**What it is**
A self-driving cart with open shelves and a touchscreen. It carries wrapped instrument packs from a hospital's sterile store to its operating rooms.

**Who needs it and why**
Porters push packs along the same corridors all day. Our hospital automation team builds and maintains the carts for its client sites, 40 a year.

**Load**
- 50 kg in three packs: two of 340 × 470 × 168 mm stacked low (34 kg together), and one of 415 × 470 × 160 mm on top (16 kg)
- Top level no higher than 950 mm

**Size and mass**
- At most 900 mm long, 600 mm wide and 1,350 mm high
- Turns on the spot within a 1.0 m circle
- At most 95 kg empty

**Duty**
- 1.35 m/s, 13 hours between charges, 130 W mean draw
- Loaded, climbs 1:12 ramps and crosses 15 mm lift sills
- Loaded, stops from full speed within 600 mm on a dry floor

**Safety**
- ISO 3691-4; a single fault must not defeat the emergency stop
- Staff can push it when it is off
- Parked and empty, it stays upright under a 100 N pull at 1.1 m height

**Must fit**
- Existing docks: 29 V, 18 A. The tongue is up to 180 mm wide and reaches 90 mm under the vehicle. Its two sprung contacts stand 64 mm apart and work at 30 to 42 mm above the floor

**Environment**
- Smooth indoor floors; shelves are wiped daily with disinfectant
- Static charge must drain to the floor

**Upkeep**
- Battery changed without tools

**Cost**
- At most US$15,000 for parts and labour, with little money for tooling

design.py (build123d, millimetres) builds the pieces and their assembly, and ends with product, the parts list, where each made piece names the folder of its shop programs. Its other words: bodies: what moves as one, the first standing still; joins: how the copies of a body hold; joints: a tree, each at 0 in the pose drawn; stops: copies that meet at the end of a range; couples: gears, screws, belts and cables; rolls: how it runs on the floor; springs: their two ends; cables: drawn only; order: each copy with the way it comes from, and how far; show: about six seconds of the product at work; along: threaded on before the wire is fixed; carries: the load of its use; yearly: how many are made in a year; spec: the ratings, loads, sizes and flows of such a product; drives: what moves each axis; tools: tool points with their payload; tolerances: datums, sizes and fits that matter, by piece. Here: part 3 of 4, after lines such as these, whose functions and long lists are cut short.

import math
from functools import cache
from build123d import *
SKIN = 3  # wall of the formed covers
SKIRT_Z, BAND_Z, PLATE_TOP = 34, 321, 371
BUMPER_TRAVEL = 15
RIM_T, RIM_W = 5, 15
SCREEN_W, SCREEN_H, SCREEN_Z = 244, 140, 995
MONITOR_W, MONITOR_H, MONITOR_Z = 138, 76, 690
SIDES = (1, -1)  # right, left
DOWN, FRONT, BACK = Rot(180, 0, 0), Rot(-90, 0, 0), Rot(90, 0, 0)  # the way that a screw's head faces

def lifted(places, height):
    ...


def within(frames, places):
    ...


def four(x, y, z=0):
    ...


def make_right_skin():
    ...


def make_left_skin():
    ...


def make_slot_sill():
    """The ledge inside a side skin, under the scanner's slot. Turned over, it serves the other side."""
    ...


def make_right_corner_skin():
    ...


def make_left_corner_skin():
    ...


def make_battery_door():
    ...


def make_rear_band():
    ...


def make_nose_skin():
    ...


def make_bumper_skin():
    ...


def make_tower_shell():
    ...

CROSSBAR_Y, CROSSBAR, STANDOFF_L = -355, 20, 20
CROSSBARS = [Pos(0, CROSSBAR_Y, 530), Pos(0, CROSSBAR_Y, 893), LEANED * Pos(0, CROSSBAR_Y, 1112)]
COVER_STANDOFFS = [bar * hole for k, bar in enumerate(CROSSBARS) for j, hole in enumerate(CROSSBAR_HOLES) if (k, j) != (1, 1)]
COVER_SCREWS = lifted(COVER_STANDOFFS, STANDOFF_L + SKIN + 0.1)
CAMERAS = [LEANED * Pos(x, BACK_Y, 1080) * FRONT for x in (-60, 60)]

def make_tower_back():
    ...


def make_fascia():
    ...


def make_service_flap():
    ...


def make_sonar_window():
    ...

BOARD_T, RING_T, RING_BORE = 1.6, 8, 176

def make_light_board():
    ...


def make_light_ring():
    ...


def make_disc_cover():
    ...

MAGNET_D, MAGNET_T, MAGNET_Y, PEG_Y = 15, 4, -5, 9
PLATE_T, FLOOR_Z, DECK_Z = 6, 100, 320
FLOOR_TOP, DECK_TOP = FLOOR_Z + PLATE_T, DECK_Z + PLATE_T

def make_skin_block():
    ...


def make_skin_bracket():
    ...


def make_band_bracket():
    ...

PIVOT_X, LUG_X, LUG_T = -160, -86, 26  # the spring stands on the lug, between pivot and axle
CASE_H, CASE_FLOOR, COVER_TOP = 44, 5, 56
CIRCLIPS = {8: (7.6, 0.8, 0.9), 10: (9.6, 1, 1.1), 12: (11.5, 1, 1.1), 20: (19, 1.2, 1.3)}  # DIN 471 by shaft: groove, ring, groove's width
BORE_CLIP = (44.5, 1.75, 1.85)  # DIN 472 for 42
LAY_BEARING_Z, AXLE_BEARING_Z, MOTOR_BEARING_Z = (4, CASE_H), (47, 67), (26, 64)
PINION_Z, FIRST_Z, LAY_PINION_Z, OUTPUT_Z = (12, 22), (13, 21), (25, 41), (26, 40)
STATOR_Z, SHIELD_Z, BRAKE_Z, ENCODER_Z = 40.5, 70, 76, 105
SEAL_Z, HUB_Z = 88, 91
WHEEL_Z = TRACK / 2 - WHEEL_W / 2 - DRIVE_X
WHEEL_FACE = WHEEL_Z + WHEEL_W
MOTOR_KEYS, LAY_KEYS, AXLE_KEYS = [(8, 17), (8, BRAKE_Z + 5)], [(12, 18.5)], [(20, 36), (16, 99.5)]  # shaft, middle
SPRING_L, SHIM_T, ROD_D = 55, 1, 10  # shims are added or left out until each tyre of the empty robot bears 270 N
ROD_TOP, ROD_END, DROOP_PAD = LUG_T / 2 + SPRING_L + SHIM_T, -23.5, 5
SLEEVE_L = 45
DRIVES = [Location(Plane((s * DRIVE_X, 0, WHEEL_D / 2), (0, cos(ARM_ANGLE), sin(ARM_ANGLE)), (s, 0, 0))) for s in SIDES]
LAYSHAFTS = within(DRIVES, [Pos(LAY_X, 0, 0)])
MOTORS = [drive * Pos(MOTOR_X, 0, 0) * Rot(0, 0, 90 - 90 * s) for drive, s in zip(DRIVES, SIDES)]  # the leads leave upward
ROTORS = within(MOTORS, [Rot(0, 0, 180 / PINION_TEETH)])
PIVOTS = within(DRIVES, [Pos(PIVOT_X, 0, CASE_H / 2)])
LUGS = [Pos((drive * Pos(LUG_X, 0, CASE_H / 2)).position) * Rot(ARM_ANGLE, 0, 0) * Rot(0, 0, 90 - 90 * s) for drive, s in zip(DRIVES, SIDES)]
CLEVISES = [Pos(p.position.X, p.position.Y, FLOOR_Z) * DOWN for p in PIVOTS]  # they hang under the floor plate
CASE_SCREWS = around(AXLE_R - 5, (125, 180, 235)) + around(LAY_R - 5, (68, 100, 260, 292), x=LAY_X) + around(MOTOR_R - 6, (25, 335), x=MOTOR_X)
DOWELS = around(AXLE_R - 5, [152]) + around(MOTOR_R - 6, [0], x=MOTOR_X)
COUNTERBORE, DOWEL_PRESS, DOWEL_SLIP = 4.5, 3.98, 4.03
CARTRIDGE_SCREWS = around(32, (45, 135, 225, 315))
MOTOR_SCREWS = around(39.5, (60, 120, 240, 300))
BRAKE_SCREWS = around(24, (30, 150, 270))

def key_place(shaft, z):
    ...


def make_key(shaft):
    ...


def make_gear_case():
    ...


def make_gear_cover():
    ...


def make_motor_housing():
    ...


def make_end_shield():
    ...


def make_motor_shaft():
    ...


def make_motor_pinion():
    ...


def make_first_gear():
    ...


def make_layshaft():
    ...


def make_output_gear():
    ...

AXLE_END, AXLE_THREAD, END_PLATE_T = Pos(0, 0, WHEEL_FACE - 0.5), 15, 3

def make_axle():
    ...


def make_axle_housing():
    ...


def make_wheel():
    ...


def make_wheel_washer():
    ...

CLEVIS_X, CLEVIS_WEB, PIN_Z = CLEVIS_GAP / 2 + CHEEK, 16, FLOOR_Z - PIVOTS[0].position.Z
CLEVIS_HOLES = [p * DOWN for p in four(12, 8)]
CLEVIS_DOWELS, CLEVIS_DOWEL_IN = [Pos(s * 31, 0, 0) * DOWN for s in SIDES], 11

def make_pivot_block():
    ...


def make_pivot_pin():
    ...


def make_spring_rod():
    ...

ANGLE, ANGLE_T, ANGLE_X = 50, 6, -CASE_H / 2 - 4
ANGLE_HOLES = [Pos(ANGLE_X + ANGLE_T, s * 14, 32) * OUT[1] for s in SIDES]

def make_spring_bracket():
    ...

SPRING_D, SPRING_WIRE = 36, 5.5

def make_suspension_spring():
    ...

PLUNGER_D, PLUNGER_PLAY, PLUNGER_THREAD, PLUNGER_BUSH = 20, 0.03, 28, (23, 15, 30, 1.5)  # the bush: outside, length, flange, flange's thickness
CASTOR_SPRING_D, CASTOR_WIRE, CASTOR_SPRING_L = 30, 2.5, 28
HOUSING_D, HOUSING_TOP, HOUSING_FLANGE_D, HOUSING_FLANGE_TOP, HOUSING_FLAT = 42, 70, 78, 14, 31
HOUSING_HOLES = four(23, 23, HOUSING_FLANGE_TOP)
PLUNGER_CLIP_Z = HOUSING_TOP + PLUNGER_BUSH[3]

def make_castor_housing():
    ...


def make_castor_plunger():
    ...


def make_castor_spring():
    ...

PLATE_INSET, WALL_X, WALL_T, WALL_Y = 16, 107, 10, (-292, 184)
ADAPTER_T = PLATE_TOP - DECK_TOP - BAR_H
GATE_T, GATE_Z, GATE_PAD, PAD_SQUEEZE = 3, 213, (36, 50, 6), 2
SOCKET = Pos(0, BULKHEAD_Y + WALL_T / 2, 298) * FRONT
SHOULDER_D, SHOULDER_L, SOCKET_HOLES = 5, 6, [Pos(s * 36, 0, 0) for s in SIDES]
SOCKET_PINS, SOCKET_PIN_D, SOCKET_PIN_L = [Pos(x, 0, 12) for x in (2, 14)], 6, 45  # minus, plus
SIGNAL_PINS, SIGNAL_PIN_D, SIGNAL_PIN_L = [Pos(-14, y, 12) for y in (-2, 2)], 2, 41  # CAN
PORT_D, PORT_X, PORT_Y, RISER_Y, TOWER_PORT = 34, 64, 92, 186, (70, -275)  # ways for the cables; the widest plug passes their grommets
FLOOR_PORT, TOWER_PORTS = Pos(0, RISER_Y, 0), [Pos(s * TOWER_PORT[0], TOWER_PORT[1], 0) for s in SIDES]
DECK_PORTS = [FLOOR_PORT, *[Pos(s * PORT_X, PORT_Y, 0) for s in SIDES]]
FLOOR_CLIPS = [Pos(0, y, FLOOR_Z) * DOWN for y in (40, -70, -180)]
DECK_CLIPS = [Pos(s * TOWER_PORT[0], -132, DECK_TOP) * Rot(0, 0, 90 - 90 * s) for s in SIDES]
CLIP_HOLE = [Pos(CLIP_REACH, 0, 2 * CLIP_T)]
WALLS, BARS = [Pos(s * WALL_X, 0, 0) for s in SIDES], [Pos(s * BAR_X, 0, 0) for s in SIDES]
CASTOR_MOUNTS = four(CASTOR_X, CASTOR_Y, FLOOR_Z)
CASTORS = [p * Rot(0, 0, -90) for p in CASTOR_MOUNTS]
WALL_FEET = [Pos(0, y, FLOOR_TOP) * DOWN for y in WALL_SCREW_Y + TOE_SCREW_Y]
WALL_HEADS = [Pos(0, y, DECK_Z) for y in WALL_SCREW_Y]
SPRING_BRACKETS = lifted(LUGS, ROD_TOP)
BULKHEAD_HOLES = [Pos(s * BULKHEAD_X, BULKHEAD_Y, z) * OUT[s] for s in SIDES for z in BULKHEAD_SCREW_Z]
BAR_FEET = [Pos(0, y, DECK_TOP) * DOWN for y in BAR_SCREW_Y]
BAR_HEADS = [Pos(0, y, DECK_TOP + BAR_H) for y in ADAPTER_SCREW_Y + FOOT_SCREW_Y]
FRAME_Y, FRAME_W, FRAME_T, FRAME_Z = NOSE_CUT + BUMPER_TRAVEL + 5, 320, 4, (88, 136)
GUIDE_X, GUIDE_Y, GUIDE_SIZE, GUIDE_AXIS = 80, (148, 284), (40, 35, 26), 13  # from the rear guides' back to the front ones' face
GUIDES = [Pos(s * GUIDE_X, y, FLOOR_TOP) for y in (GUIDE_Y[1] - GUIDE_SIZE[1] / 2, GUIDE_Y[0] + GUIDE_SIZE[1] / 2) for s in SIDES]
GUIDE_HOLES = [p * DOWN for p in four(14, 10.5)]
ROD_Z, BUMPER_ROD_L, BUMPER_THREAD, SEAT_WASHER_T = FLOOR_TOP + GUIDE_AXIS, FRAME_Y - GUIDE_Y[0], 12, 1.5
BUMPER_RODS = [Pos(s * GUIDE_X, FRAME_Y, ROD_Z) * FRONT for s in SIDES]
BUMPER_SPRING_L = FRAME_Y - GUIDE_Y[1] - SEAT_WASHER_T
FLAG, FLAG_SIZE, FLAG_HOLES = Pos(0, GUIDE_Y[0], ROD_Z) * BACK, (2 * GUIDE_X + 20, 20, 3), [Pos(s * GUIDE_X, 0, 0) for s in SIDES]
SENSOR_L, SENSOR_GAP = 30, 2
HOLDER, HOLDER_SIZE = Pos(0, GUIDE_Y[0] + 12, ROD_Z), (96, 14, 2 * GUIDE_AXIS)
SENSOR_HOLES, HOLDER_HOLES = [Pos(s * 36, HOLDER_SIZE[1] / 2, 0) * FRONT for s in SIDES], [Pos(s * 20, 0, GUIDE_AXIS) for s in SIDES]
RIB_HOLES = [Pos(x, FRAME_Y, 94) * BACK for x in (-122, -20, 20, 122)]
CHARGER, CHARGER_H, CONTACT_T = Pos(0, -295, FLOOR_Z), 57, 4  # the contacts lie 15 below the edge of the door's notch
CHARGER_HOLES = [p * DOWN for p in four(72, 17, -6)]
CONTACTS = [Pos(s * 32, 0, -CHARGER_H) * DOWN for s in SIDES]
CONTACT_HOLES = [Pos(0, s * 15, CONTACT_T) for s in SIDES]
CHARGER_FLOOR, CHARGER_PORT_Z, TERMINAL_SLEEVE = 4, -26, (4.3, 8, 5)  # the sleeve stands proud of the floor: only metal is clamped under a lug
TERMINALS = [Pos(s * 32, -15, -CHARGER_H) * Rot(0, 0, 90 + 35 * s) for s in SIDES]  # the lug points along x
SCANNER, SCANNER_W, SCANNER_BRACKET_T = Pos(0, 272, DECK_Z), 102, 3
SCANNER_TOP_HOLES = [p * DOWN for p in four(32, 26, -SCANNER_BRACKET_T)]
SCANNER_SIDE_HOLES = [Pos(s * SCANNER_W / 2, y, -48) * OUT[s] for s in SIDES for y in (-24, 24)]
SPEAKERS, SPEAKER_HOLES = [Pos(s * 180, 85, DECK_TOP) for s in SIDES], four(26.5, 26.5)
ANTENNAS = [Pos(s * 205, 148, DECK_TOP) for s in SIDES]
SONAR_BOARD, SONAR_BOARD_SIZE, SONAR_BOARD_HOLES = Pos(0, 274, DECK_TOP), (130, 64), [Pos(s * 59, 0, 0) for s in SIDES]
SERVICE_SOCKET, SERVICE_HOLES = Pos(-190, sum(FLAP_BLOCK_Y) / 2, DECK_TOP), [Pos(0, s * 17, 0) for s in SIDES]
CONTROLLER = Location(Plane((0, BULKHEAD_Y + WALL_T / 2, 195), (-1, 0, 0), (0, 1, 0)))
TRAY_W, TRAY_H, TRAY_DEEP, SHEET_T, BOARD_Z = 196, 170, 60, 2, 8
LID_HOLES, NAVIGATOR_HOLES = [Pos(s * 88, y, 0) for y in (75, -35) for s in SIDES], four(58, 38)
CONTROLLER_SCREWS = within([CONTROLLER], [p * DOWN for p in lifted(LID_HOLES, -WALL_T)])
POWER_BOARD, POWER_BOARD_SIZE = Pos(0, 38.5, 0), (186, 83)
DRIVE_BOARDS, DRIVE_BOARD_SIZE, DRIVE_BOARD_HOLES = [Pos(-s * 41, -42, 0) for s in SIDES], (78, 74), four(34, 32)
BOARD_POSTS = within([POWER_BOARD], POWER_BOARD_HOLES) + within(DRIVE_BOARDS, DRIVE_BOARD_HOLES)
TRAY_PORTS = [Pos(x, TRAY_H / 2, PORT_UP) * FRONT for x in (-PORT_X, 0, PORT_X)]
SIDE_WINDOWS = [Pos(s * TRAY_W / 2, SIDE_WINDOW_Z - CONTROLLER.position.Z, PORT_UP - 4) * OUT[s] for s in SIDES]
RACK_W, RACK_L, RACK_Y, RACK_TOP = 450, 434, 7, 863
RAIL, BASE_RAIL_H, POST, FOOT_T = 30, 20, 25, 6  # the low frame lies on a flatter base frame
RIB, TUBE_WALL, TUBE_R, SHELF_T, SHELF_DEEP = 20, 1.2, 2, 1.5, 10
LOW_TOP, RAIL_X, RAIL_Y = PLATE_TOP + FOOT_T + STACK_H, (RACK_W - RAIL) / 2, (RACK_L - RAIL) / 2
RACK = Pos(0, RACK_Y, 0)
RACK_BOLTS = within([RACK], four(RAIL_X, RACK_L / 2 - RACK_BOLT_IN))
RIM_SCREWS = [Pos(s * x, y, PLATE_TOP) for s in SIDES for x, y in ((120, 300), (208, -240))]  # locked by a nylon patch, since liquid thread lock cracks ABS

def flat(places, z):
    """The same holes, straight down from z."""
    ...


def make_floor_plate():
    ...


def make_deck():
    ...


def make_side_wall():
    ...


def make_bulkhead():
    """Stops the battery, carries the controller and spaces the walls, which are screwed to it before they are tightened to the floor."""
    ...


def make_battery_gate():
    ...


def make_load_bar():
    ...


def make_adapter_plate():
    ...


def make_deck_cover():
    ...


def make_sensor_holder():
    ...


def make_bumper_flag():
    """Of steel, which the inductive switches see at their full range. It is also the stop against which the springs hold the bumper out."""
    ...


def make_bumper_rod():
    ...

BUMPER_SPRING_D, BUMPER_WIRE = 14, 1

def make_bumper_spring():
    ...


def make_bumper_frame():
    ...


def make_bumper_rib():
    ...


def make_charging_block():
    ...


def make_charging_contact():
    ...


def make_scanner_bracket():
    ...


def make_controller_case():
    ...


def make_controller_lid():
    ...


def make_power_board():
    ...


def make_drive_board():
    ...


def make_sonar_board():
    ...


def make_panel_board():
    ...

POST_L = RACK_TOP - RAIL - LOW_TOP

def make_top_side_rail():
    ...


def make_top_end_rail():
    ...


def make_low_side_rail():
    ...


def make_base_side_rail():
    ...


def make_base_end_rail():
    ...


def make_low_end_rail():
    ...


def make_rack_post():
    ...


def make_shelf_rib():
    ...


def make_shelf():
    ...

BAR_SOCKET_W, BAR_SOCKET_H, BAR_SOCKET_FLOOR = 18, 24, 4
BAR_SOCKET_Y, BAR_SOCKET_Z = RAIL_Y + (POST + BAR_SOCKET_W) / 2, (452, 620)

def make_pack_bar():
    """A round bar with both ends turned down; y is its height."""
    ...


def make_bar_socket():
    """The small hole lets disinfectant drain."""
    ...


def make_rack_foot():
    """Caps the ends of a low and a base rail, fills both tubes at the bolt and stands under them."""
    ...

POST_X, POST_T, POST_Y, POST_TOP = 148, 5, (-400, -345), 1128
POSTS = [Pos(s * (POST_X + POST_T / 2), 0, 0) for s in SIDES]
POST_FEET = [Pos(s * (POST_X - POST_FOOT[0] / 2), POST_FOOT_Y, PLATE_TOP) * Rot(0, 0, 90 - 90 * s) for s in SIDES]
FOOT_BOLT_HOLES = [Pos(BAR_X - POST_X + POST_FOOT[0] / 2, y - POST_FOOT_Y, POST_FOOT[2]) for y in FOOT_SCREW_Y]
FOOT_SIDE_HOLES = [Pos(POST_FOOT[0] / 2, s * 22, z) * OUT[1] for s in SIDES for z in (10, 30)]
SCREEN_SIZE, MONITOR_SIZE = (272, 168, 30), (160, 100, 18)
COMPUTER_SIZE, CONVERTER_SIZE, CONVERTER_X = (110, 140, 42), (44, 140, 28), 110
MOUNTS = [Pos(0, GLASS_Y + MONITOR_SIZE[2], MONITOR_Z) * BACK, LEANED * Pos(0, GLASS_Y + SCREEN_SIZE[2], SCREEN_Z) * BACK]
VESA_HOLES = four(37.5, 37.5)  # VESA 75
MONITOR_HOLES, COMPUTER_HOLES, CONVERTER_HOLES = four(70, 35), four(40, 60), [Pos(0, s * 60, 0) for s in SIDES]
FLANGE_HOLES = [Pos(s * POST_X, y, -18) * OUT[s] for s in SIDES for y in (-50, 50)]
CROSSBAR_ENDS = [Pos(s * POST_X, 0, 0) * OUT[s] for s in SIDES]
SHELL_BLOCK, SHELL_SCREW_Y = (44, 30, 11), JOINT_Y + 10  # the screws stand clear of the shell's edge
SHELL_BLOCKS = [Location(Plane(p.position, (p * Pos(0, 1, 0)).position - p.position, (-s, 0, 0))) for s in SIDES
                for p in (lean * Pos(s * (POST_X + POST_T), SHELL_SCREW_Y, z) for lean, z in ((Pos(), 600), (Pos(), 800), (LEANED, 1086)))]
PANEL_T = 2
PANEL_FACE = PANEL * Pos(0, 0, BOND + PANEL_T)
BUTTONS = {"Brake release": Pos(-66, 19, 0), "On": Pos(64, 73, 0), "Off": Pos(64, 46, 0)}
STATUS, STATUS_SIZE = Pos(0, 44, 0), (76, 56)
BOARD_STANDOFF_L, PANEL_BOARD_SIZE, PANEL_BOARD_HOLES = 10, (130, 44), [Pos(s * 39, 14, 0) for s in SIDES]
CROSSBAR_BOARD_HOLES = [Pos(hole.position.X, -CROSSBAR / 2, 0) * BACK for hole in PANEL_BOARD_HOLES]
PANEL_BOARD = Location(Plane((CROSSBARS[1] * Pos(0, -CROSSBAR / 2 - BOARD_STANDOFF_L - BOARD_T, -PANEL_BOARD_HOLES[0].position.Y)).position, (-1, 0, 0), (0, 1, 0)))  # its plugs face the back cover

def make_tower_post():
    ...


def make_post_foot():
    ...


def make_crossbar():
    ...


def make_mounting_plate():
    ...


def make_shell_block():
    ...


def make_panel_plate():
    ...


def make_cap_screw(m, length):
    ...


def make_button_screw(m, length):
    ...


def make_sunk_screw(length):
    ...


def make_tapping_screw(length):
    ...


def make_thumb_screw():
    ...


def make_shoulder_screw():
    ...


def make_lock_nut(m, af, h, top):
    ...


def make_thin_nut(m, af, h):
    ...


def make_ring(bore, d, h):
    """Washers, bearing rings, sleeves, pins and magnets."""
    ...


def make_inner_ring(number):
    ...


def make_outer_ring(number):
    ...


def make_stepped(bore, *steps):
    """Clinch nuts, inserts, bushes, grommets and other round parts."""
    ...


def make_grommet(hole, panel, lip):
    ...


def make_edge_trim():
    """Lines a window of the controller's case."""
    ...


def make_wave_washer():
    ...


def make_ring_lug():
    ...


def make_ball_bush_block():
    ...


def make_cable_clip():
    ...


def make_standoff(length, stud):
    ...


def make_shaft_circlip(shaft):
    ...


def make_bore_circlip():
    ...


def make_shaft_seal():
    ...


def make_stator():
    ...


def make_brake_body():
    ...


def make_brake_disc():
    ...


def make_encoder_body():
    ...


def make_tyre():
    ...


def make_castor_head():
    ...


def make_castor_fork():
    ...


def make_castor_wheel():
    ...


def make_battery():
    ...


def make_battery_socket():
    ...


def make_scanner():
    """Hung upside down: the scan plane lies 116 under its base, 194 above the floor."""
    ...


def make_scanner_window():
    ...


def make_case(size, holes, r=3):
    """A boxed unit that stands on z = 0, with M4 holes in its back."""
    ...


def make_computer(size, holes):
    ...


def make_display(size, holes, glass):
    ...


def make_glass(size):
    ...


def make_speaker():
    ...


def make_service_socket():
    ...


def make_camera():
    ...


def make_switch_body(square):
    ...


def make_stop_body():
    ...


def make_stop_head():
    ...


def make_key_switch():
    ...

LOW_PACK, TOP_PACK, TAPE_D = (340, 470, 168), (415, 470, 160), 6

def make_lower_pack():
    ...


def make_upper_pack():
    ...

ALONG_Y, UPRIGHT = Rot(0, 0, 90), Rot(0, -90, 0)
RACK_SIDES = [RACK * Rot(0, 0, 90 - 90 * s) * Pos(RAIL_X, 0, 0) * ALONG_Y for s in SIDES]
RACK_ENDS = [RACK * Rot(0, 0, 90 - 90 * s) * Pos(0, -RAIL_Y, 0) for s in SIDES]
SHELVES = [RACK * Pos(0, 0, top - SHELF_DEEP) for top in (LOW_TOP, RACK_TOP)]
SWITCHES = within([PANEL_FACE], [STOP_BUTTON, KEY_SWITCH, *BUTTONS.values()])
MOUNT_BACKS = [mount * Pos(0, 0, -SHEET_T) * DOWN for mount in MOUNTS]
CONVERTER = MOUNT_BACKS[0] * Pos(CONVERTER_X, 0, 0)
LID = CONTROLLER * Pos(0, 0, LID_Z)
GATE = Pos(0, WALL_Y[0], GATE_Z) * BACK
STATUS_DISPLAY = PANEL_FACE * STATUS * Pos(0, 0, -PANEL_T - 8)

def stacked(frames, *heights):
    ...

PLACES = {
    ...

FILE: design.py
    **dict.fromkeys(["Axle bearing inner", "Axle bearing outer"], stacked(DRIVES, *AXLE_BEARING_Z)),
    "Case dowel": within(DRIVES, lifted(DOWELS, CASE_H - 8)),
    "Case screw": within(DRIVES, lifted(CASE_SCREWS, COVER_TOP - COUNTERBORE)),
    "Motor stator": lifted(MOTORS, STATOR_Z),
    "Motor rotor": lifted(ROTORS, STATOR_Z - 2),
    "Motor key": within(ROTORS, [key_place(*key) for key in MOTOR_KEYS]),
    "Pinion circlip": lifted(ROTORS, PINION_Z[0] - CIRCLIPS[8][1]),
    "Motor screw": within(MOTORS, lifted(MOTOR_SCREWS, BRAKE_Z)),
    "Brake body": lifted(MOTORS, BRAKE_Z),
    "Brake disc": lifted(ROTORS, BRAKE_Z),
    "Brake screw": within(MOTORS, lifted(BRAKE_SCREWS, ENCODER_Z)),
    "Encoder body": lifted(MOTORS, ENCODER_Z),
    "Encoder disc": lifted(ROTORS, ENCODER_Z + 1),
    "Layshaft key": within(LAYSHAFTS, [key_place(*LAY_KEYS[0])]),
    "Gear key": within(DRIVES, [key_place(*AXLE_KEYS[0])]),
    "Wheel key": within(DRIVES, [key_place(*AXLE_KEYS[1])]),
    "Axle circlip": lifted(DRIVES, OUTPUT_Z[0] - CIRCLIPS[20][1]),
    "Bore circlip": lifted(DRIVES, AXLE_BEARING_Z[0] - BORE_CLIP[1]),
    "Axle housing screw": within(DRIVES, lifted(CARTRIDGE_SCREWS, COVER_TOP + 6)),
    "Shaft seal": within(DRIVES, [Pos(0, 0, SEAL_Z) * DOWN]),
    "Tyre": lifted(DRIVES, WHEEL_Z),
    "Wheel washer": lifted(DRIVES, WHEEL_FACE),
    "Wheel screw, thread lock": lifted(DRIVES, WHEEL_FACE + END_PLATE_T),
    "Pivot block": CLEVISES,
    "Pivot block dowel": within(CLEVISES, lifted(CLEVIS_DOWELS, -CLEVIS_DOWEL_IN)),
    "Pivot pin": PIVOTS,
    "Pivot circlip": lifted(PIVOTS, -CLEVIS_X - 0.2 - CIRCLIPS[12][1]),
    "Pivot bush": within(PIVOTS, [Pos(0, 0, CASE_H / 2), DOWN * Pos(0, 0, CASE_H / 2)]),
    "Pivot block screw, thread lock": within(CLEVISES, lifted(CLEVIS_HOLES, PLATE_T)),
    "Spring rod": LUGS,
    "Spring bracket": SPRING_BRACKETS,
    "Suspension spring": lifted(LUGS, LUG_T / 2),
    "Spring shim": lifted(LUGS, ROD_TOP - SHIM_T),
    "Bump sleeve": lifted(LUGS, ROD_TOP - SHIM_T - SLEEVE_L),
    "Droop pad": lifted(LUGS, ROD_END),
    "Droop washer": lifted(LUGS, ROD_END - 1.5),
    "Rod screw, thread lock": lifted(SPRING_BRACKETS, ANGLE_T),
    "Droop screw, thread lock": within(LUGS, [Pos(0, 0, ROD_END - 1.5) * DOWN]),
    "Spring bracket washer": within(SPRING_BRACKETS, ANGLE_HOLES),
    "Spring bracket screw, thread lock": within(SPRING_BRACKETS, lifted(ANGLE_HOLES, 1.6)),
    # Chassis
    **dict.fromkeys(["Castor head", "Castor fork", "Castor wheel"], CASTORS),
    **dict.fromkeys(["Castor housing", "Castor plunger"], CASTOR_MOUNTS),
    "Plunger bush": within(CASTOR_MOUNTS, [Pos(0, 0, CASTOR_SPRING_L + PLUNGER_BUSH[3]) * DOWN, Pos(0, 0, HOUSING_TOP)]),
    "Plunger circlip": lifted(CASTOR_MOUNTS, PLUNGER_CLIP_Z),
    "Front castor spring": CASTOR_MOUNTS[:2],
    "Rear castor spring": CASTOR_MOUNTS[2:],
    "Castor housing screw, thread lock": within(CASTOR_MOUNTS, HOUSING_HOLES),
    "Side wall": WALLS,
    "Floor screw": within(WALLS, lifted(WALL_FEET, PLATE_T)),
    "Deck screw": within(WALLS, lifted(WALL_HEADS, PLATE_T)),
    "Bulkhead screw": lifted(BULKHEAD_HOLES, WALL_T),
    "Battery gate": [GATE],
    "Gate pad": [GATE * Pos(s * 72, 0, 0) * DOWN for s in SIDES],
    "Gate screw": within([GATE], lifted(WALLS, GATE_T)),
    "Battery socket": [SOCKET],
    "Battery contact": within([SOCKET], SOCKET_PINS),
    "Battery signal contact": within([SOCKET], SIGNAL_PINS),
    "Socket washer": within([SOCKET], lifted(SOCKET_HOLES, SHOULDER_L - 1.2)),
    "Socket screw, thread lock": within([SOCKET], SOCKET_HOLES),
    "Load bar": BARS,
    "Load bar screw": within(BARS, lifted(BAR_FEET, PLATE_T)),
    "Adapter screw": within(BARS, lifted(BAR_HEADS[:3], ADAPTER_T)),
    "Rack nut": [p * DOWN for p in flat(RACK_BOLTS, PLATE_TOP - ADAPTER_T)],
    "Tower grommet": flat(TOWER_PORTS, PLATE_TOP),
    "Chassis grommet": flat([FLOOR_PORT], FLOOR_TOP) + flat(DECK_PORTS, DECK_TOP),
    "Cable clip": FLOOR_CLIPS + DECK_CLIPS,
    "Clip screw": within(FLOOR_CLIPS + DECK_CLIPS, CLIP_HOLE),
    "Deck cover screw, nylon patch": lifted(RIM_SCREWS, RIM_T),
    "Bumper guide": GUIDES,
    "Guide screw, thread lock": within(GUIDES, lifted(GUIDE_HOLES, PLATE_T)),
    "Sensor holder": [HOLDER],
    "Sensor holder screw, thread lock": within([HOLDER], HOLDER_HOLES),
    "Sensor nut": within([HOLDER], SENSOR_HOLES),
    "Bumper sensor": [Pos(hole.position.X, GUIDE_Y[0] + SENSOR_GAP, ROD_Z) * BACK for hole in SENSOR_HOLES],
    "Bumper rod": BUMPER_RODS,
    **dict.fromkeys(["Bumper spring", "Bumper buffer"], lifted(BUMPER_RODS, -BUMPER_SPRING_L)),
    "Bumper spring washer": lifted(BUMPER_RODS, -BUMPER_SPRING_L - SEAT_WASHER_T),
    "Bumper flag": [FLAG],
    "Bumper rod screw, thread lock": lifted(BUMPER_RODS, FRAME_T) + within([FLAG], lifted(FLAG_HOLES, FLAG_SIZE[2])),
    "Bumper rib screw": RIB_HOLES,
    "Charging block": [CHARGER],
    "Charging block screw, thread lock": within([CHARGER], CHARGER_HOLES),
    "Charging contact": within([CHARGER], CONTACTS),
    "Contact screw": within([CHARGER], within(CONTACTS, CONTACT_HOLES)),
    "Terminal sleeve": within([CHARGER], TERMINALS),
    "Terminal lug": within([CHARGER], lifted(TERMINALS, TERMINAL_SLEEVE[2])),
    "Terminal spring washer": within([CHARGER], lifted(TERMINALS, TERMINAL_SLEEVE[2] + 1)),
    "Contact nut": within([CHARGER], within(CONTACTS, [CONTACT_HOLES[1] * Pos(0, 0, -CONTACT_T - CHARGER_FLOOR) * DOWN]) + lifted(TERMINALS, TERMINAL_SLEEVE[2] + 1.5)),
    **dict.fromkeys(["Scanner bracket", "Safety laser scanner", "Scanner window"], [SCANNER]),
    "Scanner bracket screw": within([SCANNER], SCANNER_TOP_HOLES),
    "Scanner washer": within([SCANNER], lifted(SCANNER_SIDE_HOLES, SCANNER_BRACKET_T)),
    "Scanner screw": within([SCANNER], lifted(SCANNER_SIDE_HOLES, SCANNER_BRACKET_T + 1)),
    "Loudspeaker": SPEAKERS,
    "Speaker screw": within(SPEAKERS, lifted(SPEAKER_HOLES, 0.8)),
    "Antenna": ANTENNAS,
    "Service socket": [SERVICE_SOCKET],
    "Service socket screw": within([SERVICE_SOCKET], lifted(SERVICE_HOLES, 3)),
    "Sonar board": lifted([SONAR_BOARD], BOARD_STANDOFF_L),
    "Sonar board standoff": within([SONAR_BOARD], SONAR_BOARD_HOLES),
    "Sonar board screw": within([SONAR_BOARD], lifted(SONAR_BOARD_HOLES, BOARD_STANDOFF_L + BOARD_T)),
    # Controller
    "Controller case": [CONTROLLER],
    "Controller lid": [LID],
    "Lid standoff": within([CONTROLLER], lifted(LID_HOLES, SHEET_T)),
    "Controller screw": CONTROLLER_SCREWS,
    "Lid screw": within([LID], lifted(LID_HOLES, SHEET_T)),
    "Board standoff": within([CONTROLLER], BOARD_POSTS),
    "Board screw": within([CONTROLLER], lifted(BOARD_POSTS, BOARD_Z + BOARD_T)),
    "Power board": within([CONTROLLER], lifted([POWER_BOARD], BOARD_Z)),
    "Drive board": within([CONTROLLER], lifted(DRIVE_BOARDS, BOARD_Z)),
    "Controller grommet": within([CONTROLLER], TRAY_PORTS),
    "Window trim": within([CONTROLLER], SIDE_WINDOWS),
    "Navigation computer": lifted([LID], SHEET_T),
    "Navigation computer screw": within([LID], [p * DOWN for p in NAVIGATOR_HOLES]),
    # Rack
    "Top side rail": lifted(RACK_SIDES, RACK_TOP - RAIL / 2),
    "Top end rail": lifted(RACK_ENDS, RACK_TOP - RAIL / 2),
    "Base side rail": lifted(RACK_SIDES, LOW_TOP - RAIL - BASE_RAIL_H / 2),
    "Base end rail": lifted(RACK_ENDS, LOW_TOP - RAIL - BASE_RAIL_H / 2),
    "Low side rail": lifted(RACK_SIDES, LOW_TOP - RAIL / 2),
    "Low end rail": lifted(RACK_ENDS, LOW_TOP - RAIL / 2),
    "Rack post": within([RACK], [p * UPRIGHT for p in four(RAIL_X, RAIL_Y, LOW_TOP + POST_L / 2)]),
    "Shelf": SHELVES,
    "Shelf rib": lifted(SHELVES, -RIB / 2),
    "Rack foot": [RACK * Pos(s * RAIL_X, end * RACK_L / 2, PLATE_TOP) * Rot(0, 0, 90 + 90 * end) for end in SIDES for s in SIDES],
    "Rack bolt, thread lock": flat(RACK_BOLTS, LOW_TOP),
    "Lower pack": [SHELVES[0] * Pos(0, -40, SHELF_T + k * LOW_PACK[2]) for k in range(2)],
    "Upper pack": [SHELVES[1] * Pos(0, -42, SHELF_T)],
    "Bar socket": within([RACK], [Pos(s * RAIL_X, BAR_SOCKET_Y, z) for z in BAR_SOCKET_Z for s in SIDES]),
    "Pack bar": within([RACK], [Pos(0, RAIL_Y + 7, RACK_TOP) * BACK, *[Pos(0, BAR_SOCKET_Y, z + BAR_SOCKET_FLOOR) * BACK for z in BAR_SOCKET_Z]]),
    # Tower
    "Tower post": POSTS,
    "Post foot": POST_FEET,
    "Foot screw": within(POST_FEET, FOOT_BOLT_HOLES),
    "Post screw": within(POST_FEET, lifted(FOOT_SIDE_HOLES, POST_T)),
    "Crossbar": CROSSBARS,
    "Crossbar screw": within(CROSSBARS, lifted(CROSSBAR_ENDS, POST_T)),
    "Back standoff": COVER_STANDOFFS,
    "Back screw": COVER_SCREWS,
    "Mounting plate": MOUNTS,
    "Mounting plate nut": within(MOUNTS, [p * DOWN for p in lifted(FLANGE_HOLES, -SHEET_T)]),
    "Mounting plate screw": within(MOUNTS, lifted(FLANGE_HOLES, POST_T)),
    "Camera monitor": MOUNTS[:1],
    "Monitor glass": lifted(MOUNTS[:1], MONITOR_SIZE[2]),
    "Monitor screw": within(MOUNT_BACKS[:1], MONITOR_HOLES),
    "Touchscreen": MOUNTS[1:],
    "Touchscreen glass": lifted(MOUNTS[1:], SCREEN_SIZE[2]),
    "Touchscreen screw": within(MOUNT_BACKS[1:], VESA_HOLES),
    "Job computer": MOUNT_BACKS[:1],
    "Converter": [CONVERTER],
    "Reserve battery": [MOUNT_BACKS[1] * Pos(CONVERTER_X, 0, 0)],
    "Equipment screw": within(MOUNTS[:1], COMPUTER_HOLES + within([Pos(CONVERTER_X, 0, 0)], CONVERTER_HOLES)),
    "Shell block": SHELL_BLOCKS,
    "Shell screw, thread lock": [p * DOWN for p in lifted(SHELL_BLOCKS, -SHELL_BLOCK[2])],
    "Camera": lifted(CAMERAS, -SKIN - 0.05),
    "Panel plate": [PANEL_FACE],
    "Panel board": [PANEL_BOARD],

    "Panel board standoff": within(CROSSBARS[1:2], CROSSBAR_BOARD_HOLES),
    "Panel board screw": within([PANEL_BOARD], [p * DOWN for p in PANEL_BOARD_HOLES]),
    "Status display": [STATUS_DISPLAY],
    "Status glass": lifted([STATUS_DISPLAY], 8),
    **dict.fromkeys(["Emergency stop button body", "Emergency stop button head"], SWITCHES[:1]),
    "Key switch": SWITCHES[1:2],
    "Push button body": SWITCHES[2:],
    **{f"{name} button cap": [place] for name, place in zip(BUTTONS, SWITCHES[2:])},
    "Emergency stop button nut": lifted(SWITCHES[:1], -PANEL_T - 4),
    "Key switch nut": lifted(SWITCHES[1:2], -PANEL_T - 4),
    "Push button nut": lifted(SWITCHES[2:], -PANEL_T - 4),
}
NAVIGATOR_SIZE = (140, 100, 34)
RESERVE_SIZE = (44, 120, 32)
STATUS_CASE = (84, 64, 8)
SCREEN_GLASS, MONITOR_GLASS, STATUS_GLASS = (SCREEN_W - 8, SCREEN_H - 4), (MONITOR_W - 16, MONITOR_H - 16), (STATUS_SIZE[0] - 2, STATUS_SIZE[1] - 2)


def placed(name, piece):
    return [place * piece for place in PLACES[name]]


if __name__ == "__main__":
    assembly = Compound(children=[
        *placed("Right skin", make_right_skin()),  # Right skin
        *placed("Left skin", make_left_skin()),  # Left skin
        *placed("Right corner skin", make_right_corner_skin()),  # Right corner skin
        *placed("Left corner skin", make_left_corner_skin()),  # Left corner skin
        *placed("Battery door", make_battery_door()),  # Battery door
        *placed("Rear band", make_rear_band()),  # Rear band
        *placed("Nose skin", make_nose_skin()),  # Nose skin
        *placed("Bumper skin", make_bumper_skin()),  # Bumper skin
        *placed("Service flap", make_service_flap()),  # Service flap
        *placed("Deck cover", make_deck_cover()),  # Deck cover
        *placed("Sonar window", make_sonar_window()),  # Sonar window
        *placed("Sonar transducer", make_ring(0, 16, 12)),  # Sonar transducer
        *placed("Light board", make_light_board()),  # Light board
        *placed("Light ring", make_light_ring()),  # Light ring
        *placed("Slot sill", make_slot_sill()),  # Slot sill
        *placed("Disc cover", make_disc_cover()),  # Disc cover
        *placed("Disc screw", make_tapping_screw(13)),  # Disc screw
        *placed("Skin block", make_skin_block()),  # Skin block
        *placed("Skin magnet", make_ring(0, MAGNET_D, MAGNET_T)),  # Skin magnet
        *placed("Skin bracket", make_skin_bracket()),  # Skin bracket
        *placed("Band bracket", make_band_bracket()),  # Band bracket
        *placed("Bracket screw", make_cap_screw(4, 8)),  # Bracket screw
        *placed("Gear case", make_gear_case()),  # Gear case
        *placed("Gear cover", make_gear_cover()),  # Gear cover
        *placed("Motor housing", make_motor_housing()),  # Motor housing
        *placed("Axle housing", make_axle_housing()),  # Axle housing
        *placed("Pivot block", make_pivot_block()),  # Pivot block
        *placed("Wheel", make_wheel()),  # Wheel
        *placed("Wheel washer", make_wheel_washer()),  # Wheel washer
        *placed("Spring bracket", make_spring_bracket()),  # Spring bracket
        *placed("End shield", make_end_shield()),  # End shield
        *placed("Motor shaft", make_motor_shaft()),  # Motor shaft
        *placed("Axle", make_axle()),  # Axle
        *placed("Motor pinion", make_motor_pinion()),  # Motor pinion
        *placed("First gear", make_first_gear()),  # First gear
        *placed("Layshaft", make_layshaft()),  # Layshaft
        *placed("Output gear", make_output_gear()),  # Output gear
        *placed("Pivot pin", make_pivot_pin()),  # Pivot pin
        *placed("Spring rod", make_spring_rod()),  # Spring rod
        *placed("Suspension spring", make_suspension_spring()),  # Suspension spring
        *placed("Motor bearing inner", make_inner_ring(6000)),  # Motor bearing inner
        *placed("Motor bearing outer", make_outer_ring(6000)),  # Motor bearing outer
        *placed("Layshaft bearing inner", make_inner_ring(6001)),  # Layshaft bearing inner
        *placed("Layshaft bearing outer", make_outer_ring(6001)),  # Layshaft bearing outer
        *placed("Cover bearing inner", make_inner_ring(6900)),  # Cover bearing inner
        *placed("Cover bearing outer", make_outer_ring(6900)),  # Cover bearing outer
        *placed("Wave washer", make_wave_washer()),  # Wave washer
        *placed("Axle bearing inner", make_inner_ring(6004)),  # Axle bearing inner
        *placed("Axle bearing outer", make_outer_ring(6004)),  # Axle bearing outer
        *placed("Motor stator", make_stator()),  # Motor stator
        *placed("Motor rotor", make_ring(33, 41.8, 14)),  # Motor rotor
        *placed("Brake body", make_brake_body()),  # Brake body
        *placed("Brake disc", make_brake_disc()),  # Brake disc
        *placed("Encoder body", make_encoder_body()),  # Encoder body
        *placed("Encoder disc", make_stepped(8.02, (12, 0), (12, 5), (22, 5), (22, 6))),  # Encoder disc
        *placed("Motor key", make_key(8)),  # Motor key
        *placed("Layshaft key", make_key(12)),  # Layshaft key
        *placed("Wheel key", make_key(16)),  # Wheel key
        *placed("Gear key", make_key(20)),  # Gear key
        *placed("Pinion circlip", make_shaft_circlip(8)),  # Pinion circlip
        *placed("Pivot circlip", make_shaft_circlip(12)),  # Pivot circlip
        *placed("Axle circlip", make_shaft_circlip(20)),  # Axle circlip
        *placed("Bore circlip", make_bore_circlip()),  # Bore circlip
        *placed("Shaft seal", make_shaft_seal()),  # Shaft seal
        *placed("Tyre", make_tyre()),  # Tyre
        *placed("Pivot bush", make_stepped(12.04, (14, -11, 0.4), (14, 0), (20, 0), (20, 1))),  # Pivot bush
        *placed("Bump sleeve", make_ring(ROD_D - 0.4, 22, SLEEVE_L)),  # Bump sleeve
        *placed("Spring shim", make_ring(10.5, SPRING_D, SHIM_T)),  # Spring shim
        *placed("Droop pad", make_ring(ROD_D + 0.2, 25, DROOP_PAD)),  # Droop pad
        *placed("Droop washer", make_ring(6.4, 25, 1.5)),  # Droop washer
        *placed("Case dowel", make_stepped(0, (4, 0, 0.4), (4, 16, 0.4))),  # Case dowel
        *placed("Pivot block dowel", make_stepped(0, (6, 0, 0.6), (6, 16, 0.6))),  # Pivot block dowel
        *placed("Case screw", make_cap_screw(4, 16)),  # Case screw
        *placed("Axle housing screw", make_cap_screw(4, 16)),  # Axle housing screw
        *placed("Motor screw", make_cap_screw(4, 30)),  # Motor screw
        *placed("Brake screw", make_cap_screw(3, 35)),  # Brake screw
        *placed("Wheel screw, thread lock", make_cap_screw(6, 16)),  # Wheel screw, thread lock
        *placed("Pivot block screw, thread lock", make_cap_screw(6, 20)),  # Pivot block screw, thread lock
        *placed("Rod screw, thread lock", make_cap_screw(6, 16)),  # Rod screw, thread lock
        *placed("Droop screw, thread lock", make_cap_screw(6, 12)),  # Droop screw, thread lock
        *placed("Spring bracket washer", make_ring(6.4, 12, 1.6)),  # Spring bracket washer
        *placed("Spring bracket screw, thread lock", make_cap_screw(6, 16)),  # Spring bracket screw, thread lock
        *placed("Floor plate", make_floor_plate()),  # Floor plate
        *placed("Deck", make_deck()),  # Deck
        *placed("Side wall", make_side_wall()),  # Side wall
        *placed("Bulkhead", make_bulkhead()),  # Bulkhead
        *placed("Load bar", make_load_bar()),  # Load bar
        *placed("Adapter plate", make_adapter_plate()),  # Adapter plate
        *placed("Bumper frame", make_bumper_frame()),  # Bumper frame
        *placed("Battery gate", make_battery_gate()),  # Battery gate
        *placed("Scanner bracket", make_scanner_bracket()),  # Scanner bracket
        *placed("Castor head", make_castor_head()),  # Castor head
        *placed("Castor fork", make_castor_fork()),  # Castor fork
        *placed("Castor wheel", make_castor_wheel()),  # Castor wheel
        *placed("Castor housing", make_castor_housing()),  # Castor housing
        *placed("Castor plunger", make_castor_plunger()),  # Castor plunger
        *placed("Front castor spring", make_castor_spring()),  # Front castor spring
        *placed("Rear castor spring", make_castor_spring()),  # Rear castor spring
        *placed("Plunger bush", make_stepped(PLUNGER_D + 0.04, (PLUNGER_BUSH[0], -PLUNGER_BUSH[1], 0.6), (PLUNGER_BUSH[0], 0), (PLUNGER_BUSH[2], 0), PLUNGER_BUSH[2:])),  # Plunger bush
        *placed("Plunger circlip", make_shaft_circlip(PLUNGER_D)),  # Plunger circlip
        *placed("Castor housing screw, thread lock", make_cap_screw(5, 14)),  # Castor housing screw, thread lock
        *placed("Floor screw", make_cap_screw(5, 20)),  # Floor screw
        *placed("Deck screw", make_cap_screw(5, 20)),  # Deck screw
        *placed("Bulkhead screw", make_button_screw(5, 20)),  # Bulkhead screw
        *placed("Load bar screw", make_cap_screw(6, 20)),  # Load bar screw
        *placed("Adapter screw", make_cap_screw(6, 20)),  # Adapter screw
        *placed("Battery", make_battery()),  # Battery
        *placed("Battery socket", make_battery_socket()),  # Battery socket
        *placed("Battery contact", make_stepped(0, (SOCKET_PIN_D, -SOCKET_PIN_L, 1), (SOCKET_PIN_D, 0))),  # Battery contact
        *placed("Battery signal contact", make_stepped(0, (SIGNAL_PIN_D, -SIGNAL_PIN_L, 0.4), (SIGNAL_PIN_D, 0))),  # Battery signal contact
        *placed("Socket washer", make_ring(5.3, 15, 1.2)),  # Socket washer
        *placed("Socket screw, thread lock", make_shoulder_screw()),  # Socket screw, thread lock
        *placed("Gate pad", make_case(GATE_PAD, [])),  # Gate pad
        *placed("Gate screw", make_thumb_screw()),  # Gate screw
        *placed("Rack nut", make_stepped(6, (8.7, -0.9), (8.7, 0), (11, 0), (11, 4))),  # Rack nut
        *placed("Tower grommet", make_grommet(PORT_D, ADAPTER_T, lip=1)),  # Tower grommet
        *placed("Chassis grommet", make_grommet(PORT_D, PLATE_T, lip=1)),  # Chassis grommet
        *placed("Cable clip", make_cable_clip()),  # Cable clip
        *placed("Clip screw", make_button_screw(4, 8)),  # Clip screw
        *placed("Deck cover screw, nylon patch", make_button_screw(4, 10)),  # Deck cover screw, nylon patch
        *placed("Bumper guide", make_ball_bush_block()),  # Bumper guide
        *placed("Sensor holder", make_sensor_holder()),  # Sensor holder
        *placed("Bumper flag", make_bumper_flag()),  # Bumper flag
        *placed("Bumper rod", make_bumper_rod()),  # Bumper rod
        *placed("Bumper spring", make_bumper_spring()),  # Bumper spring
        *placed("Bumper rib", make_bumper_rib()),  # Bumper rib
        *placed("Guide screw, thread lock", make_cap_screw(5, 16)),  # Guide screw, thread lock
        *placed("Sensor holder screw, thread lock", make_cap_screw(5, 35)),  # Sensor holder screw, thread lock
        *placed("Bumper rod screw, thread lock", make_cap_screw(5, 12)),  # Bumper rod screw, thread lock
        *placed("Bumper rib screw", make_tapping_screw(13)),  # Bumper rib screw
        *placed("Bumper spring washer", make_ring(10.5, 25, SEAT_WASHER_T)),  # Bumper spring washer
        *placed("Bumper buffer", make_ring(BUMPER_SPRING_D + 1, 25, BUMPER_SPRING_L - BUMPER_TRAVEL)),  # Bumper buffer
        *placed("Bumper sensor", make_stepped(0, (8, -SENSOR_L), (8, 0, 0.4))),  # Bumper sensor
        *placed("Sensor nut", make_thin_nut(8, 13, 4)),  # Sensor nut
        *placed("Charging block", make_charging_block()),  # Charging block
        *placed("Charging contact", make_charging_contact()),  # Charging contact
        *placed("Charging block screw, thread lock", make_cap_screw(4, 10)),  # Charging block screw, thread lock
        *placed("Contact screw", make_sunk_screw(20)),  # Contact screw
        *placed("Terminal sleeve", make_ring(*TERMINAL_SLEEVE)),  # Terminal sleeve
        *placed("Terminal lug", make_ring_lug()),  # Terminal lug
        *placed("Terminal spring washer", make_ring(4.3, 9, 0.5)),  # Terminal spring washer
        *placed("Contact nut", make_lock_nut(4, 7, 3.2, 5)),  # Contact nut
        *placed("Safety laser scanner", make_scanner()),  # Safety laser scanner
        *placed("Scanner window", make_scanner_window()),  # Scanner window
        *placed("Scanner bracket screw", make_cap_screw(4, 8)),  # Scanner bracket screw
        *placed("Scanner washer", make_ring(5.3, 10, 1)),  # Scanner washer
        *placed("Scanner screw", make_cap_screw(5, 12)),  # Scanner screw
        *placed("Loudspeaker", make_speaker()),  # Loudspeaker
        *placed("Speaker screw", make_cap_screw(3, 6)),  # Speaker screw
        *placed("Antenna", make_stepped(0, (6, -6, 0.5), (6, 0), (16, 0), (16, 6), (12, 8), (11, 32, 2))),  # Antenna
        *placed("Service socket", make_service_socket()),  # Service socket
        *placed("Service socket screw", make_cap_screw(3, 8)),  # Service socket screw
        *placed("Sonar board", make_sonar_board()),  # Sonar board
        *placed("Sonar board standoff", make_standoff(BOARD_STANDOFF_L, 8)),  # Sonar board standoff
        *placed("Sonar board screw", make_button_screw(4, 8)),  # Sonar board screw
        *placed("Controller case", make_controller_case()),  # Controller case
        *placed("Controller lid", make_controller_lid()),  # Controller lid
        *placed("Power board", make_power_board()),  # Power board
        *placed("Drive board", make_drive_board()),  # Drive board
        *placed("Board standoff", make_ring(3, 4.2, BOARD_Z)),  # Board standoff
        *placed("Board screw", make_button_screw(3, 6)),  # Board screw
        *placed("Lid standoff", make_standoff(TRAY_DEEP, 0)),  # Lid standoff
        *placed("Controller screw", make_sunk_screw(20)),  # Controller screw
        *placed("Lid screw", make_button_screw(4, 8)),  # Lid screw
        *placed("Controller grommet", make_grommet(PORT_D, SHEET_T, lip=3)),  # Controller grommet
        *placed("Window trim", make_edge_trim()),  # Window trim
        *placed("Navigation computer", make_computer(NAVIGATOR_SIZE, NAVIGATOR_HOLES)),  # Navigation computer
        *placed("Navigation computer screw", make_button_screw(4, 8)),  # Navigation computer screw
        *placed("Top side rail", make_top_side_rail()),  # Top side rail
        *placed("Top end rail", make_top_end_rail()),  # Top end rail
        *placed("Low side rail", make_low_side_rail()),  # Low side rail
        *placed("Low end rail", make_low_end_rail()),  # Low end rail
        *placed("Base side rail", make_base_side_rail()),  # Base side rail
        *placed("Base end rail", make_base_end_rail()),  # Base end rail
        *placed("Rack post", make_rack_post()),  # Rack post
        *placed("Shelf rib", make_shelf_rib()),  # Shelf rib
        *placed("Shelf", make_shelf()),  # Shelf
        *placed("Rack foot", make_rack_foot()),  # Rack foot
        *placed("Bar socket", make_bar_socket()),  # Bar socket
        *placed("Pack bar", make_pack_bar()),  # Pack bar
        *placed("Rack bolt, thread lock", make_cap_screw(6, 65)),  # Rack bolt, thread lock
        *placed("Lower pack", make_lower_pack()),  # Lower pack
        *placed("Upper pack", make_upper_pack()),  # Upper pack
        *placed("Tower shell", make_tower_shell()),  # Tower shell
        *placed("Tower back", make_tower_back()),  # Tower back
        *placed("Fascia", make_fascia()),  # Fascia
        *placed("Tower post", make_tower_post()),  # Tower post
        *placed("Post foot", make_post_foot()),  # Post foot
        *placed("Mounting plate", make_mounting_plate()),  # Mounting plate
        *placed("Crossbar", make_crossbar()),  # Crossbar
        *placed("Shell block", make_shell_block()),  # Shell block
        *placed("Panel plate", make_panel_plate()),  # Panel plate
        *placed("Panel board", make_panel_board()),  # Panel board
        *placed("Panel board standoff", make_standoff(BOARD_STANDOFF_L, 8)),  # Panel board standoff
        *placed("Panel board screw", make_button_screw(4, 8)),  # Panel board screw
        *placed("Foot screw", make_cap_screw(6, 60)),  # Foot screw
        *placed("Post screw", make_cap_screw(6, 16)),  # Post screw
        *placed("Crossbar screw", make_cap_screw(6, 16)),  # Crossbar screw
        *placed("Back standoff", make_standoff(STANDOFF_L, 8)),  # Back standoff
        *placed("Back screw", make_button_screw(4, 10)),  # Back screw
        *placed("Mounting plate nut", make_stepped(4, (5.4, -0.9), (5.4, 0), (7.9, 0), (7.9, 2))),  # Mounting plate nut
        *placed("Mounting plate screw", make_button_screw(4, 10)),  # Mounting plate screw
        *placed("Shell screw, thread lock", make_button_screw(4, 16)),  # Shell screw, thread lock
        *placed("Touchscreen", make_display(SCREEN_SIZE, VESA_HOLES, SCREEN_GLASS)),  # Touchscreen
        *placed("Touchscreen glass", make_glass(SCREEN_GLASS)),  # Touchscreen glass
        *placed("Touchscreen screw", make_button_screw(4, 8)),  # Touchscreen screw
        *placed("Camera monitor", make_display(MONITOR_SIZE, MONITOR_HOLES, MONITOR_GLASS)),  # Camera monitor
        *placed("Monitor glass", make_glass(MONITOR_GLASS)),  # Monitor glass
        *placed("Monitor screw", make_button_screw(4, 8)),  # Monitor screw
        *placed("Job computer", make_computer(COMPUTER_SIZE, COMPUTER_HOLES)),  # Job computer
        *placed("Converter", make_computer(CONVERTER_SIZE, CONVERTER_HOLES)),  # Converter
        *placed("Reserve battery", make_case(RESERVE_SIZE, [])),  # Reserve battery
        *placed("Equipment screw", make_button_screw(4, 8)),  # Equipment screw
        *placed("Camera", make_camera()),  # Camera
        *placed("Status display", make_display(STATUS_CASE, [], STATUS_GLASS)),  # Status display
        *placed("Status glass", make_glass(STATUS_GLASS)),  # Status glass
        *placed("Emergency stop button body", make_stop_body()),  # Emergency stop button body
        *placed("Emergency stop button head", make_stop_head()),  # Emergency stop button head
        *placed("Emergency stop button nut", make_ring(16, 20, 4)),  # Emergency stop button nut
        *placed("Push button body", make_switch_body(square=True)),  # Push button body
        *placed("Brake release button cap", make_stepped(0, (13, 2), (13, 7, 0.8))),  # Brake release button cap
        *placed("On button cap", make_stepped(0, (13, 2), (13, 7, 0.8))),  # On button cap
        *placed("Off button cap", make_stepped(0, (13, 2), (13, 7, 0.8))),  # Off button cap
        *placed("Push button nut", make_ring(16, 20, 4)),  # Push button nut
        *placed("Key switch", make_key_switch()),  # Key switch
        *placed("Key switch nut", make_ring(16, 20, 4)),  # Key switch nut
    ])


ALUMINIUM, SHEET, GALVANISED, MILD_STEEL = "aluminium 6061-T6", "aluminium 5052-H32", "galvanised steel DX51D", "mild steel S235"
STAINLESS, STAINLESS_BAR, GEAR_STEEL, SHAFT_STEEL = "stainless steel 304", "stainless steel 303", "case-hardening steel 16MnCr5", "hardened shaft steel"
MOTOR = "frameless torque motor 60 x 10, bore 33, 0.5 N m, Hall sensors, wound for 24 V"
BRAKE = "spring-applied brake 1 N m, 24 V, bore 8, 56 x 29"
ENCODER = "optical kit encoder 30 mm, bore 8, 500 lines, 5 V, adhesive base"
CASTOR = "swivel castor, stem or bolt hole 75 x 25, M12 x 25, 60 kg, electrically conductive tread"
LASER = "safety laser scanner, 270 degrees, 15 m, Ethernet scan data, fields switched by two encoder inputs, 24 V 6 W"
TOUCHSCREEN, MONITOR = "open-frame touchscreen 11.6 inch, VESA 75, 12 V 8 W", "video monitor 6 inch, 12 V 3 W"
DISPLAY = "status display 3.5 inch with CAN and adhesive gasket, 5 V 1 W"
STOP = "emergency stop switch, 16 mm barrel, 34 mm mushroom, twist release, 2 NC"
BUTTON, KEY = "lit push button 16 mm, square bezel, momentary, 24 V", "panel key switch 16 mm, 2 positions"
CONNECTOR = "floating blind-mate battery connector 100 A with two signal pins"
PACK = "tray of sterile instruments in a cloth wrap"


def xyz(point):
    return [round(v, 4) + 0.0 for v in (point.position if isinstance(point, Location) else point)]


def z_of(place, way=1):
    return xyz(Plane(place).z_dir * way)


def made(folder, material, finish):
    return {"folder": folder, "material": material, "finish": finish}


def unit(name, material, finish, grams, **more):
    return {"bought": name, "material": material, "finish": finish, "grams": grams, **more}


def thread(d, pitch, mouth, depth, male=False):
    return {"male": male, "d": d, "pitch": pitch, "from": xyz(mouth), "to": xyz(mouth * Pos(0, 0, -depth))}


def back_threads(holes):
    return [thread(4, 0.7, p * DOWN, 8) for p in holes]


def stud_threads(length):
    return [thread(4, 0.7, Pos(0, 0, -1.05), 6.95, male=True), thread(4, 0.7, Pos(0, 0, length), 8)]


BARREL, BARREL_NUT = [thread(16, 1, Pos(0, 0, -0.5), 9.5, male=True)], [thread(16, 1, Pos(0, 0, 4), 4)]

PIECES = {
    # Skins
    "Right skin": made("right_skin", "ABS", "#a2a3a3 paint"),
    "Left skin": made("left_skin", "ABS", "#a2a3a3 paint"),
    "Right corner skin": made("right_corner_skin", "ABS", "#e6e7e2 paint"),
    "Left corner skin": made("left_corner_skin", "ABS", "#e6e7e2 paint"),
    "Battery door": made("battery_door", "ABS", "#e6e7e2 paint"),
    "Rear band": made("rear_band", "ABS", "#e6e7e2 paint"),
    "Nose skin": made("nose_skin", "ABS", "#e6e7e2 paint"),
    "Bumper skin": made("bumper_skin", "ABS", "#e6e7e2 paint"),
    "Service flap": made("service_flap", "PA12", "#a2a3a3 paint"),
    "Deck cover": made("deck_cover", "ABS", "white plastic"),
    "Sonar window": made("sonar_window", "PA12", "black plastic"),
    "Sonar transducer": unit("ultrasonic transducer 16 x 12, 40 kHz, with socket for its lead", "aluminium", "black paint", 3),
    "Light board": made("light_board", "FR4", "white"),
    "Light ring": made("light_ring", "acrylic", "#3050ff plastic"),
    "Slot sill": made("slot_sill", "ABS", "#a2a3a3 paint"),
    "Disc cover": made("disc_cover", "PA12", "#b4b6b6 paint"),
    "Disc screw": {"bought": "TAPPING 3.5x13"},
    "Skin block": made("skin_block", "PA12", "white plastic"),
    "Skin magnet": {"bought": "MAGNET 15x4"},
    "Skin bracket": made("skin_bracket", GALVANISED, "zinc steel"),
    "Band bracket": made("band_bracket", GALVANISED, "zinc steel"),
    "Bracket screw": {"bought": "ISO4762 M4x8"},
    # Drive units; every screw here goes in with medium thread lock. The gears' grease and the sealant on the case's joint are not drawn
    "Gear case": made("gear_case", ALUMINIUM, "aluminium"),
    "Gear cover": made("gear_cover", ALUMINIUM, "aluminium"),
    "Motor housing": made("motor_housing", ALUMINIUM, "aluminium"),
    "Axle housing": made("axle_housing", ALUMINIUM, "aluminium"),
    "Pivot block": made("pivot_block", ALUMINIUM, "aluminium"),
    "Wheel": made("wheel", "aluminium 7075-T6", "aluminium"),
    "Wheel washer": made("wheel_washer", MILD_STEEL, "zinc steel"),
    "Spring bracket": made("spring_bracket", "aluminium 6063-T6", "aluminium"),
    "End shield": made("end_shield", "steel C45", "blackened steel"),
    "Motor shaft": made("motor_shaft", "steel C45", "steel"),
    "Axle": made("axle", "steel C45", "steel"),
    "Motor pinion": made("motor_pinion", GEAR_STEEL, "steel"),
    "First gear": made("first_gear", GEAR_STEEL, "steel"),
    "Layshaft": made("layshaft", GEAR_STEEL, "steel"),
    "Output gear": made("output_gear", GEAR_STEEL, "steel"),
    "Pivot pin": made("pivot_pin", STAINLESS_BAR, "stainless steel"),
    "Spring rod": made("spring_rod", STAINLESS_BAR, "stainless steel"),
    "Suspension spring": made("suspension_spring", "spring steel", "zinc steel"),
    "Motor bearing inner": {"bought": "BEARING 6000"},
    "Motor bearing outer": {"bought": "BEARING 6000"},
    "Layshaft bearing inner": {"bought": "BEARING 6001"},
    "Layshaft bearing outer": {"bought": "BEARING 6001"},
    "Cover bearing inner": {"bought": "BEARING 6900"},
    "Cover bearing outer": {"bought": "BEARING 6900"},
    "Wave washer": unit("wave spring washer for bearing 608, 21.6 x 17.8 x 0.3, 30 N", "spring steel", "blackened steel", 0.28, flexible=True),
    "Axle bearing inner": {"bought": "BEARING 6004"},
    "Axle bearing outer": {"bought": "BEARING 6004"},
    "Motor stator": unit(MOTOR, "laminated silicon steel and copper", "copper", 140),
    "Motor rotor": unit(MOTOR, "steel ring with neodymium magnets", "nickel", 54),
    "Brake body": unit(BRAKE, "mild steel S235", "zinc steel", 305),
    "Brake disc": unit(BRAKE, "steel hub, aluminium disc with linings", "black linings", 25),
    "Encoder body": unit(ENCODER, "PC", "black plastic", 9),
    "Encoder disc": unit(ENCODER, "aluminium", "aluminium", 2),
    "Motor key": unit("parallel key DIN6885 A 2 x 2 x 8, steel C45", "steel C45", "steel", 0.24),
    "Layshaft key": unit("parallel key DIN6885 A 4 x 4 x 10, steel C45", "steel C45", "steel", 1.1),
    "Wheel key": unit("parallel key DIN6885 A 5 x 5 x 16, steel C45", "steel C45", "steel", 2.9),
    "Gear key": unit("parallel key DIN6885 A 6 x 6 x 14, steel C45", "steel C45", "steel", 3.6),
    "Pinion circlip": unit("shaft circlip DIN 471 8 x 0.8, groove 7.6 x 0.9", "spring steel", "blackened steel", 0.2, flexible=True),
    "Pivot circlip": unit("shaft circlip DIN 471 12 x 1, groove 11.5 x 1.1", "spring steel", "blackened steel", 0.5, flexible=True),
    "Axle circlip": unit("shaft circlip DIN 471 20 x 1.2, groove 19 x 1.3", "spring steel", "blackened steel", 1.3, flexible=True),
    "Bore circlip": unit("bore circlip DIN 472 42 x 1.75, groove 44.5 x 1.85", "spring steel", "blackened steel", 5.4, flexible=True),
    "Shaft seal": unit("rotary shaft seal 20 x 35 x 7, type A, nbr", "rubber", "black rubber", 10),
    "Tyre": unit("foam-filled non-marking tyre 200 x 50, bore 150", "rubber", "grey rubber", 560),
    "Pivot bush": unit("flanged plain bush 12 x 14 x 12, flange 20, plastic", "filled pa6 with solid lubricant", "dark grey plastic", 0.9),
    "Bump sleeve": unit("rubber buffer sleeve 22 x 9.6 x 45", "rubber", "black rubber", 16),
    "Spring shim": unit("shim washer 10.5 x 36 x 1, zinc steel", "zinc steel", "zinc steel", 7.3),
    "Droop pad": unit("rubber buffer washer 25 x 10 x 5", "rubber", "black rubber", 2.5),
    "Droop washer": unit("large or penny washer M6, 25 x 1.5, zinc steel", "zinc steel", "zinc steel", 5.4),
    "Case dowel": {"bought": "ISO2338 4x16"},
    "Pivot block dowel": {"bought": "ISO2338 6x16"},
    "Case screw": {"bought": "ISO4762 M4x16"},
    "Axle housing screw": {"bought": "ISO4762 M4x16"},
    "Motor screw": {"bought": "ISO4762 M4x30"},
    "Brake screw": {"bought": "ISO4762 M3x35"},
    "Wheel screw, thread lock": {"bought": "ISO4762 M6x16"},
    "Pivot block screw, thread lock": {"bought": "ISO4762 M6x20"},
    "Rod screw, thread lock": {"bought": "ISO4762 M6x16"},
    "Droop screw, thread lock": {"bought": "ISO4762 M6x12"},
    "Spring bracket washer": {"bought": "ISO7089 M6"},
    "Spring bracket screw, thread lock": {"bought": "ISO4762 M6x16"},
    # Chassis
    "Floor plate": made("floor_plate", ALUMINIUM, "aluminium"),
    "Deck": made("deck", ALUMINIUM, "aluminium"),
    "Side wall": made("side_wall", ALUMINIUM, "aluminium"),
    "Bulkhead": made("bulkhead", ALUMINIUM, "aluminium"),
    "Load bar": made("load_bar", ALUMINIUM, "aluminium"),
    "Adapter plate": made("adapter_plate", ALUMINIUM, "aluminium"),
    "Bumper frame": made("bumper_frame", MILD_STEEL, "zinc steel"),
    "Battery gate": made("battery_gate", SHEET, "aluminium"),
    "Scanner bracket": made("scanner_bracket", SHEET, "aluminium"),
    "Castor head": unit(CASTOR, "zinc steel", "zinc steel", 69, threads=[thread(12, 1.75, Pos(0, 0, 25), 25, male=True)]),
    "Castor fork": unit(CASTOR, "zinc steel", "zinc steel", 118),
    "Castor wheel": unit(CASTOR, "rubber", "grey rubber", 101),
    "Castor housing": made("castor_housing", ALUMINIUM, "aluminium"),
    "Castor plunger": made("castor_plunger", STAINLESS_BAR, "stainless steel"),
    "Front castor spring": made("front_castor_spring", "spring steel", "zinc steel"),
    "Rear castor spring": made("rear_castor_spring", "spring steel", "blackened steel"),
    "Plunger bush": unit("flanged plain bush 20 x 23 x 16.5, flange 30, electrically conductive plastic", "carbon-filled pa6 with solid lubricant", "dark grey plastic", 3.06),
    "Plunger circlip": unit("shaft circlip DIN 471 20 x 1.2, groove 19 x 1.3", "spring steel", "blackened steel", 1.3, flexible=True),
    "Castor housing screw, thread lock": {"bought": "ISO4762 M5x14"},
    "Floor screw": {"bought": "ISO4762 M5x20"},
    "Deck screw": {"bought": "ISO4762 M5x20"},
    "Bulkhead screw": {"bought": "ISO7380 M5x20"},
    "Load bar screw": {"bought": "ISO4762 M6x20"},
    "Adapter screw": {"bought": "ISO4762 M6x20"},
    "Battery": unit("lithium iron phosphate battery 25.6 V 72 Ah with protection circuit, fuse, thermistor and charge gauge on CAN", "cased cells", "black plastic", 19000),
    "Battery socket": unit(CONNECTOR, "PBT", "black plastic", 45),
    "Battery contact": unit(CONNECTOR, "brass", "nickel", 10.5),
    "Battery signal contact": unit(CONNECTOR, "brass", "gold", 1.1),
    "Socket washer": unit("large or penny washer M5, 15 x 1.2, zinc steel", "zinc steel", "zinc steel", 1.45),
    "Socket screw, thread lock": unit("shoulder screw 5 x 6, M4, 12.9", "alloy steel 12.9", "blackened steel", 3.4, threads=[thread(4, 0.7, Pos(0, 0, -2), 6, male=True)]),
    "Gate pad": unit("self-adhesive foam rubber pad 36 x 50 x 6", "foam", "black rubber", 4),
    "Gate screw": unit("knurled thumb screw M5 x 12, with collar, head 20 x 11.5", "stainless steel 303", "stainless steel", 15.7, threads=[thread(5, 0.8, Pos(), 12, male=True)]),
    "Rack nut": {"bought": "CLINCH M6"},
    "Tower grommet": unit("push-in rubber cable bush 34 x 28 for 5 mm plate", "rubber", "black rubber", 5, flexible=True),
    "Chassis grommet": unit("push-in rubber cable bush 34 x 28 for 6 mm plate", "rubber", "black rubber", 5, flexible=True),
    "Cable clip": unit("nylon P-clip 10 mm, 10 wide, M4, black", "pa6", "black plastic", 0.8),
    "Clip screw": {"bought": "ISO7380 M4x8"},
    "Deck cover screw, nylon patch": {"bought": "ISO7380 M4x10"},
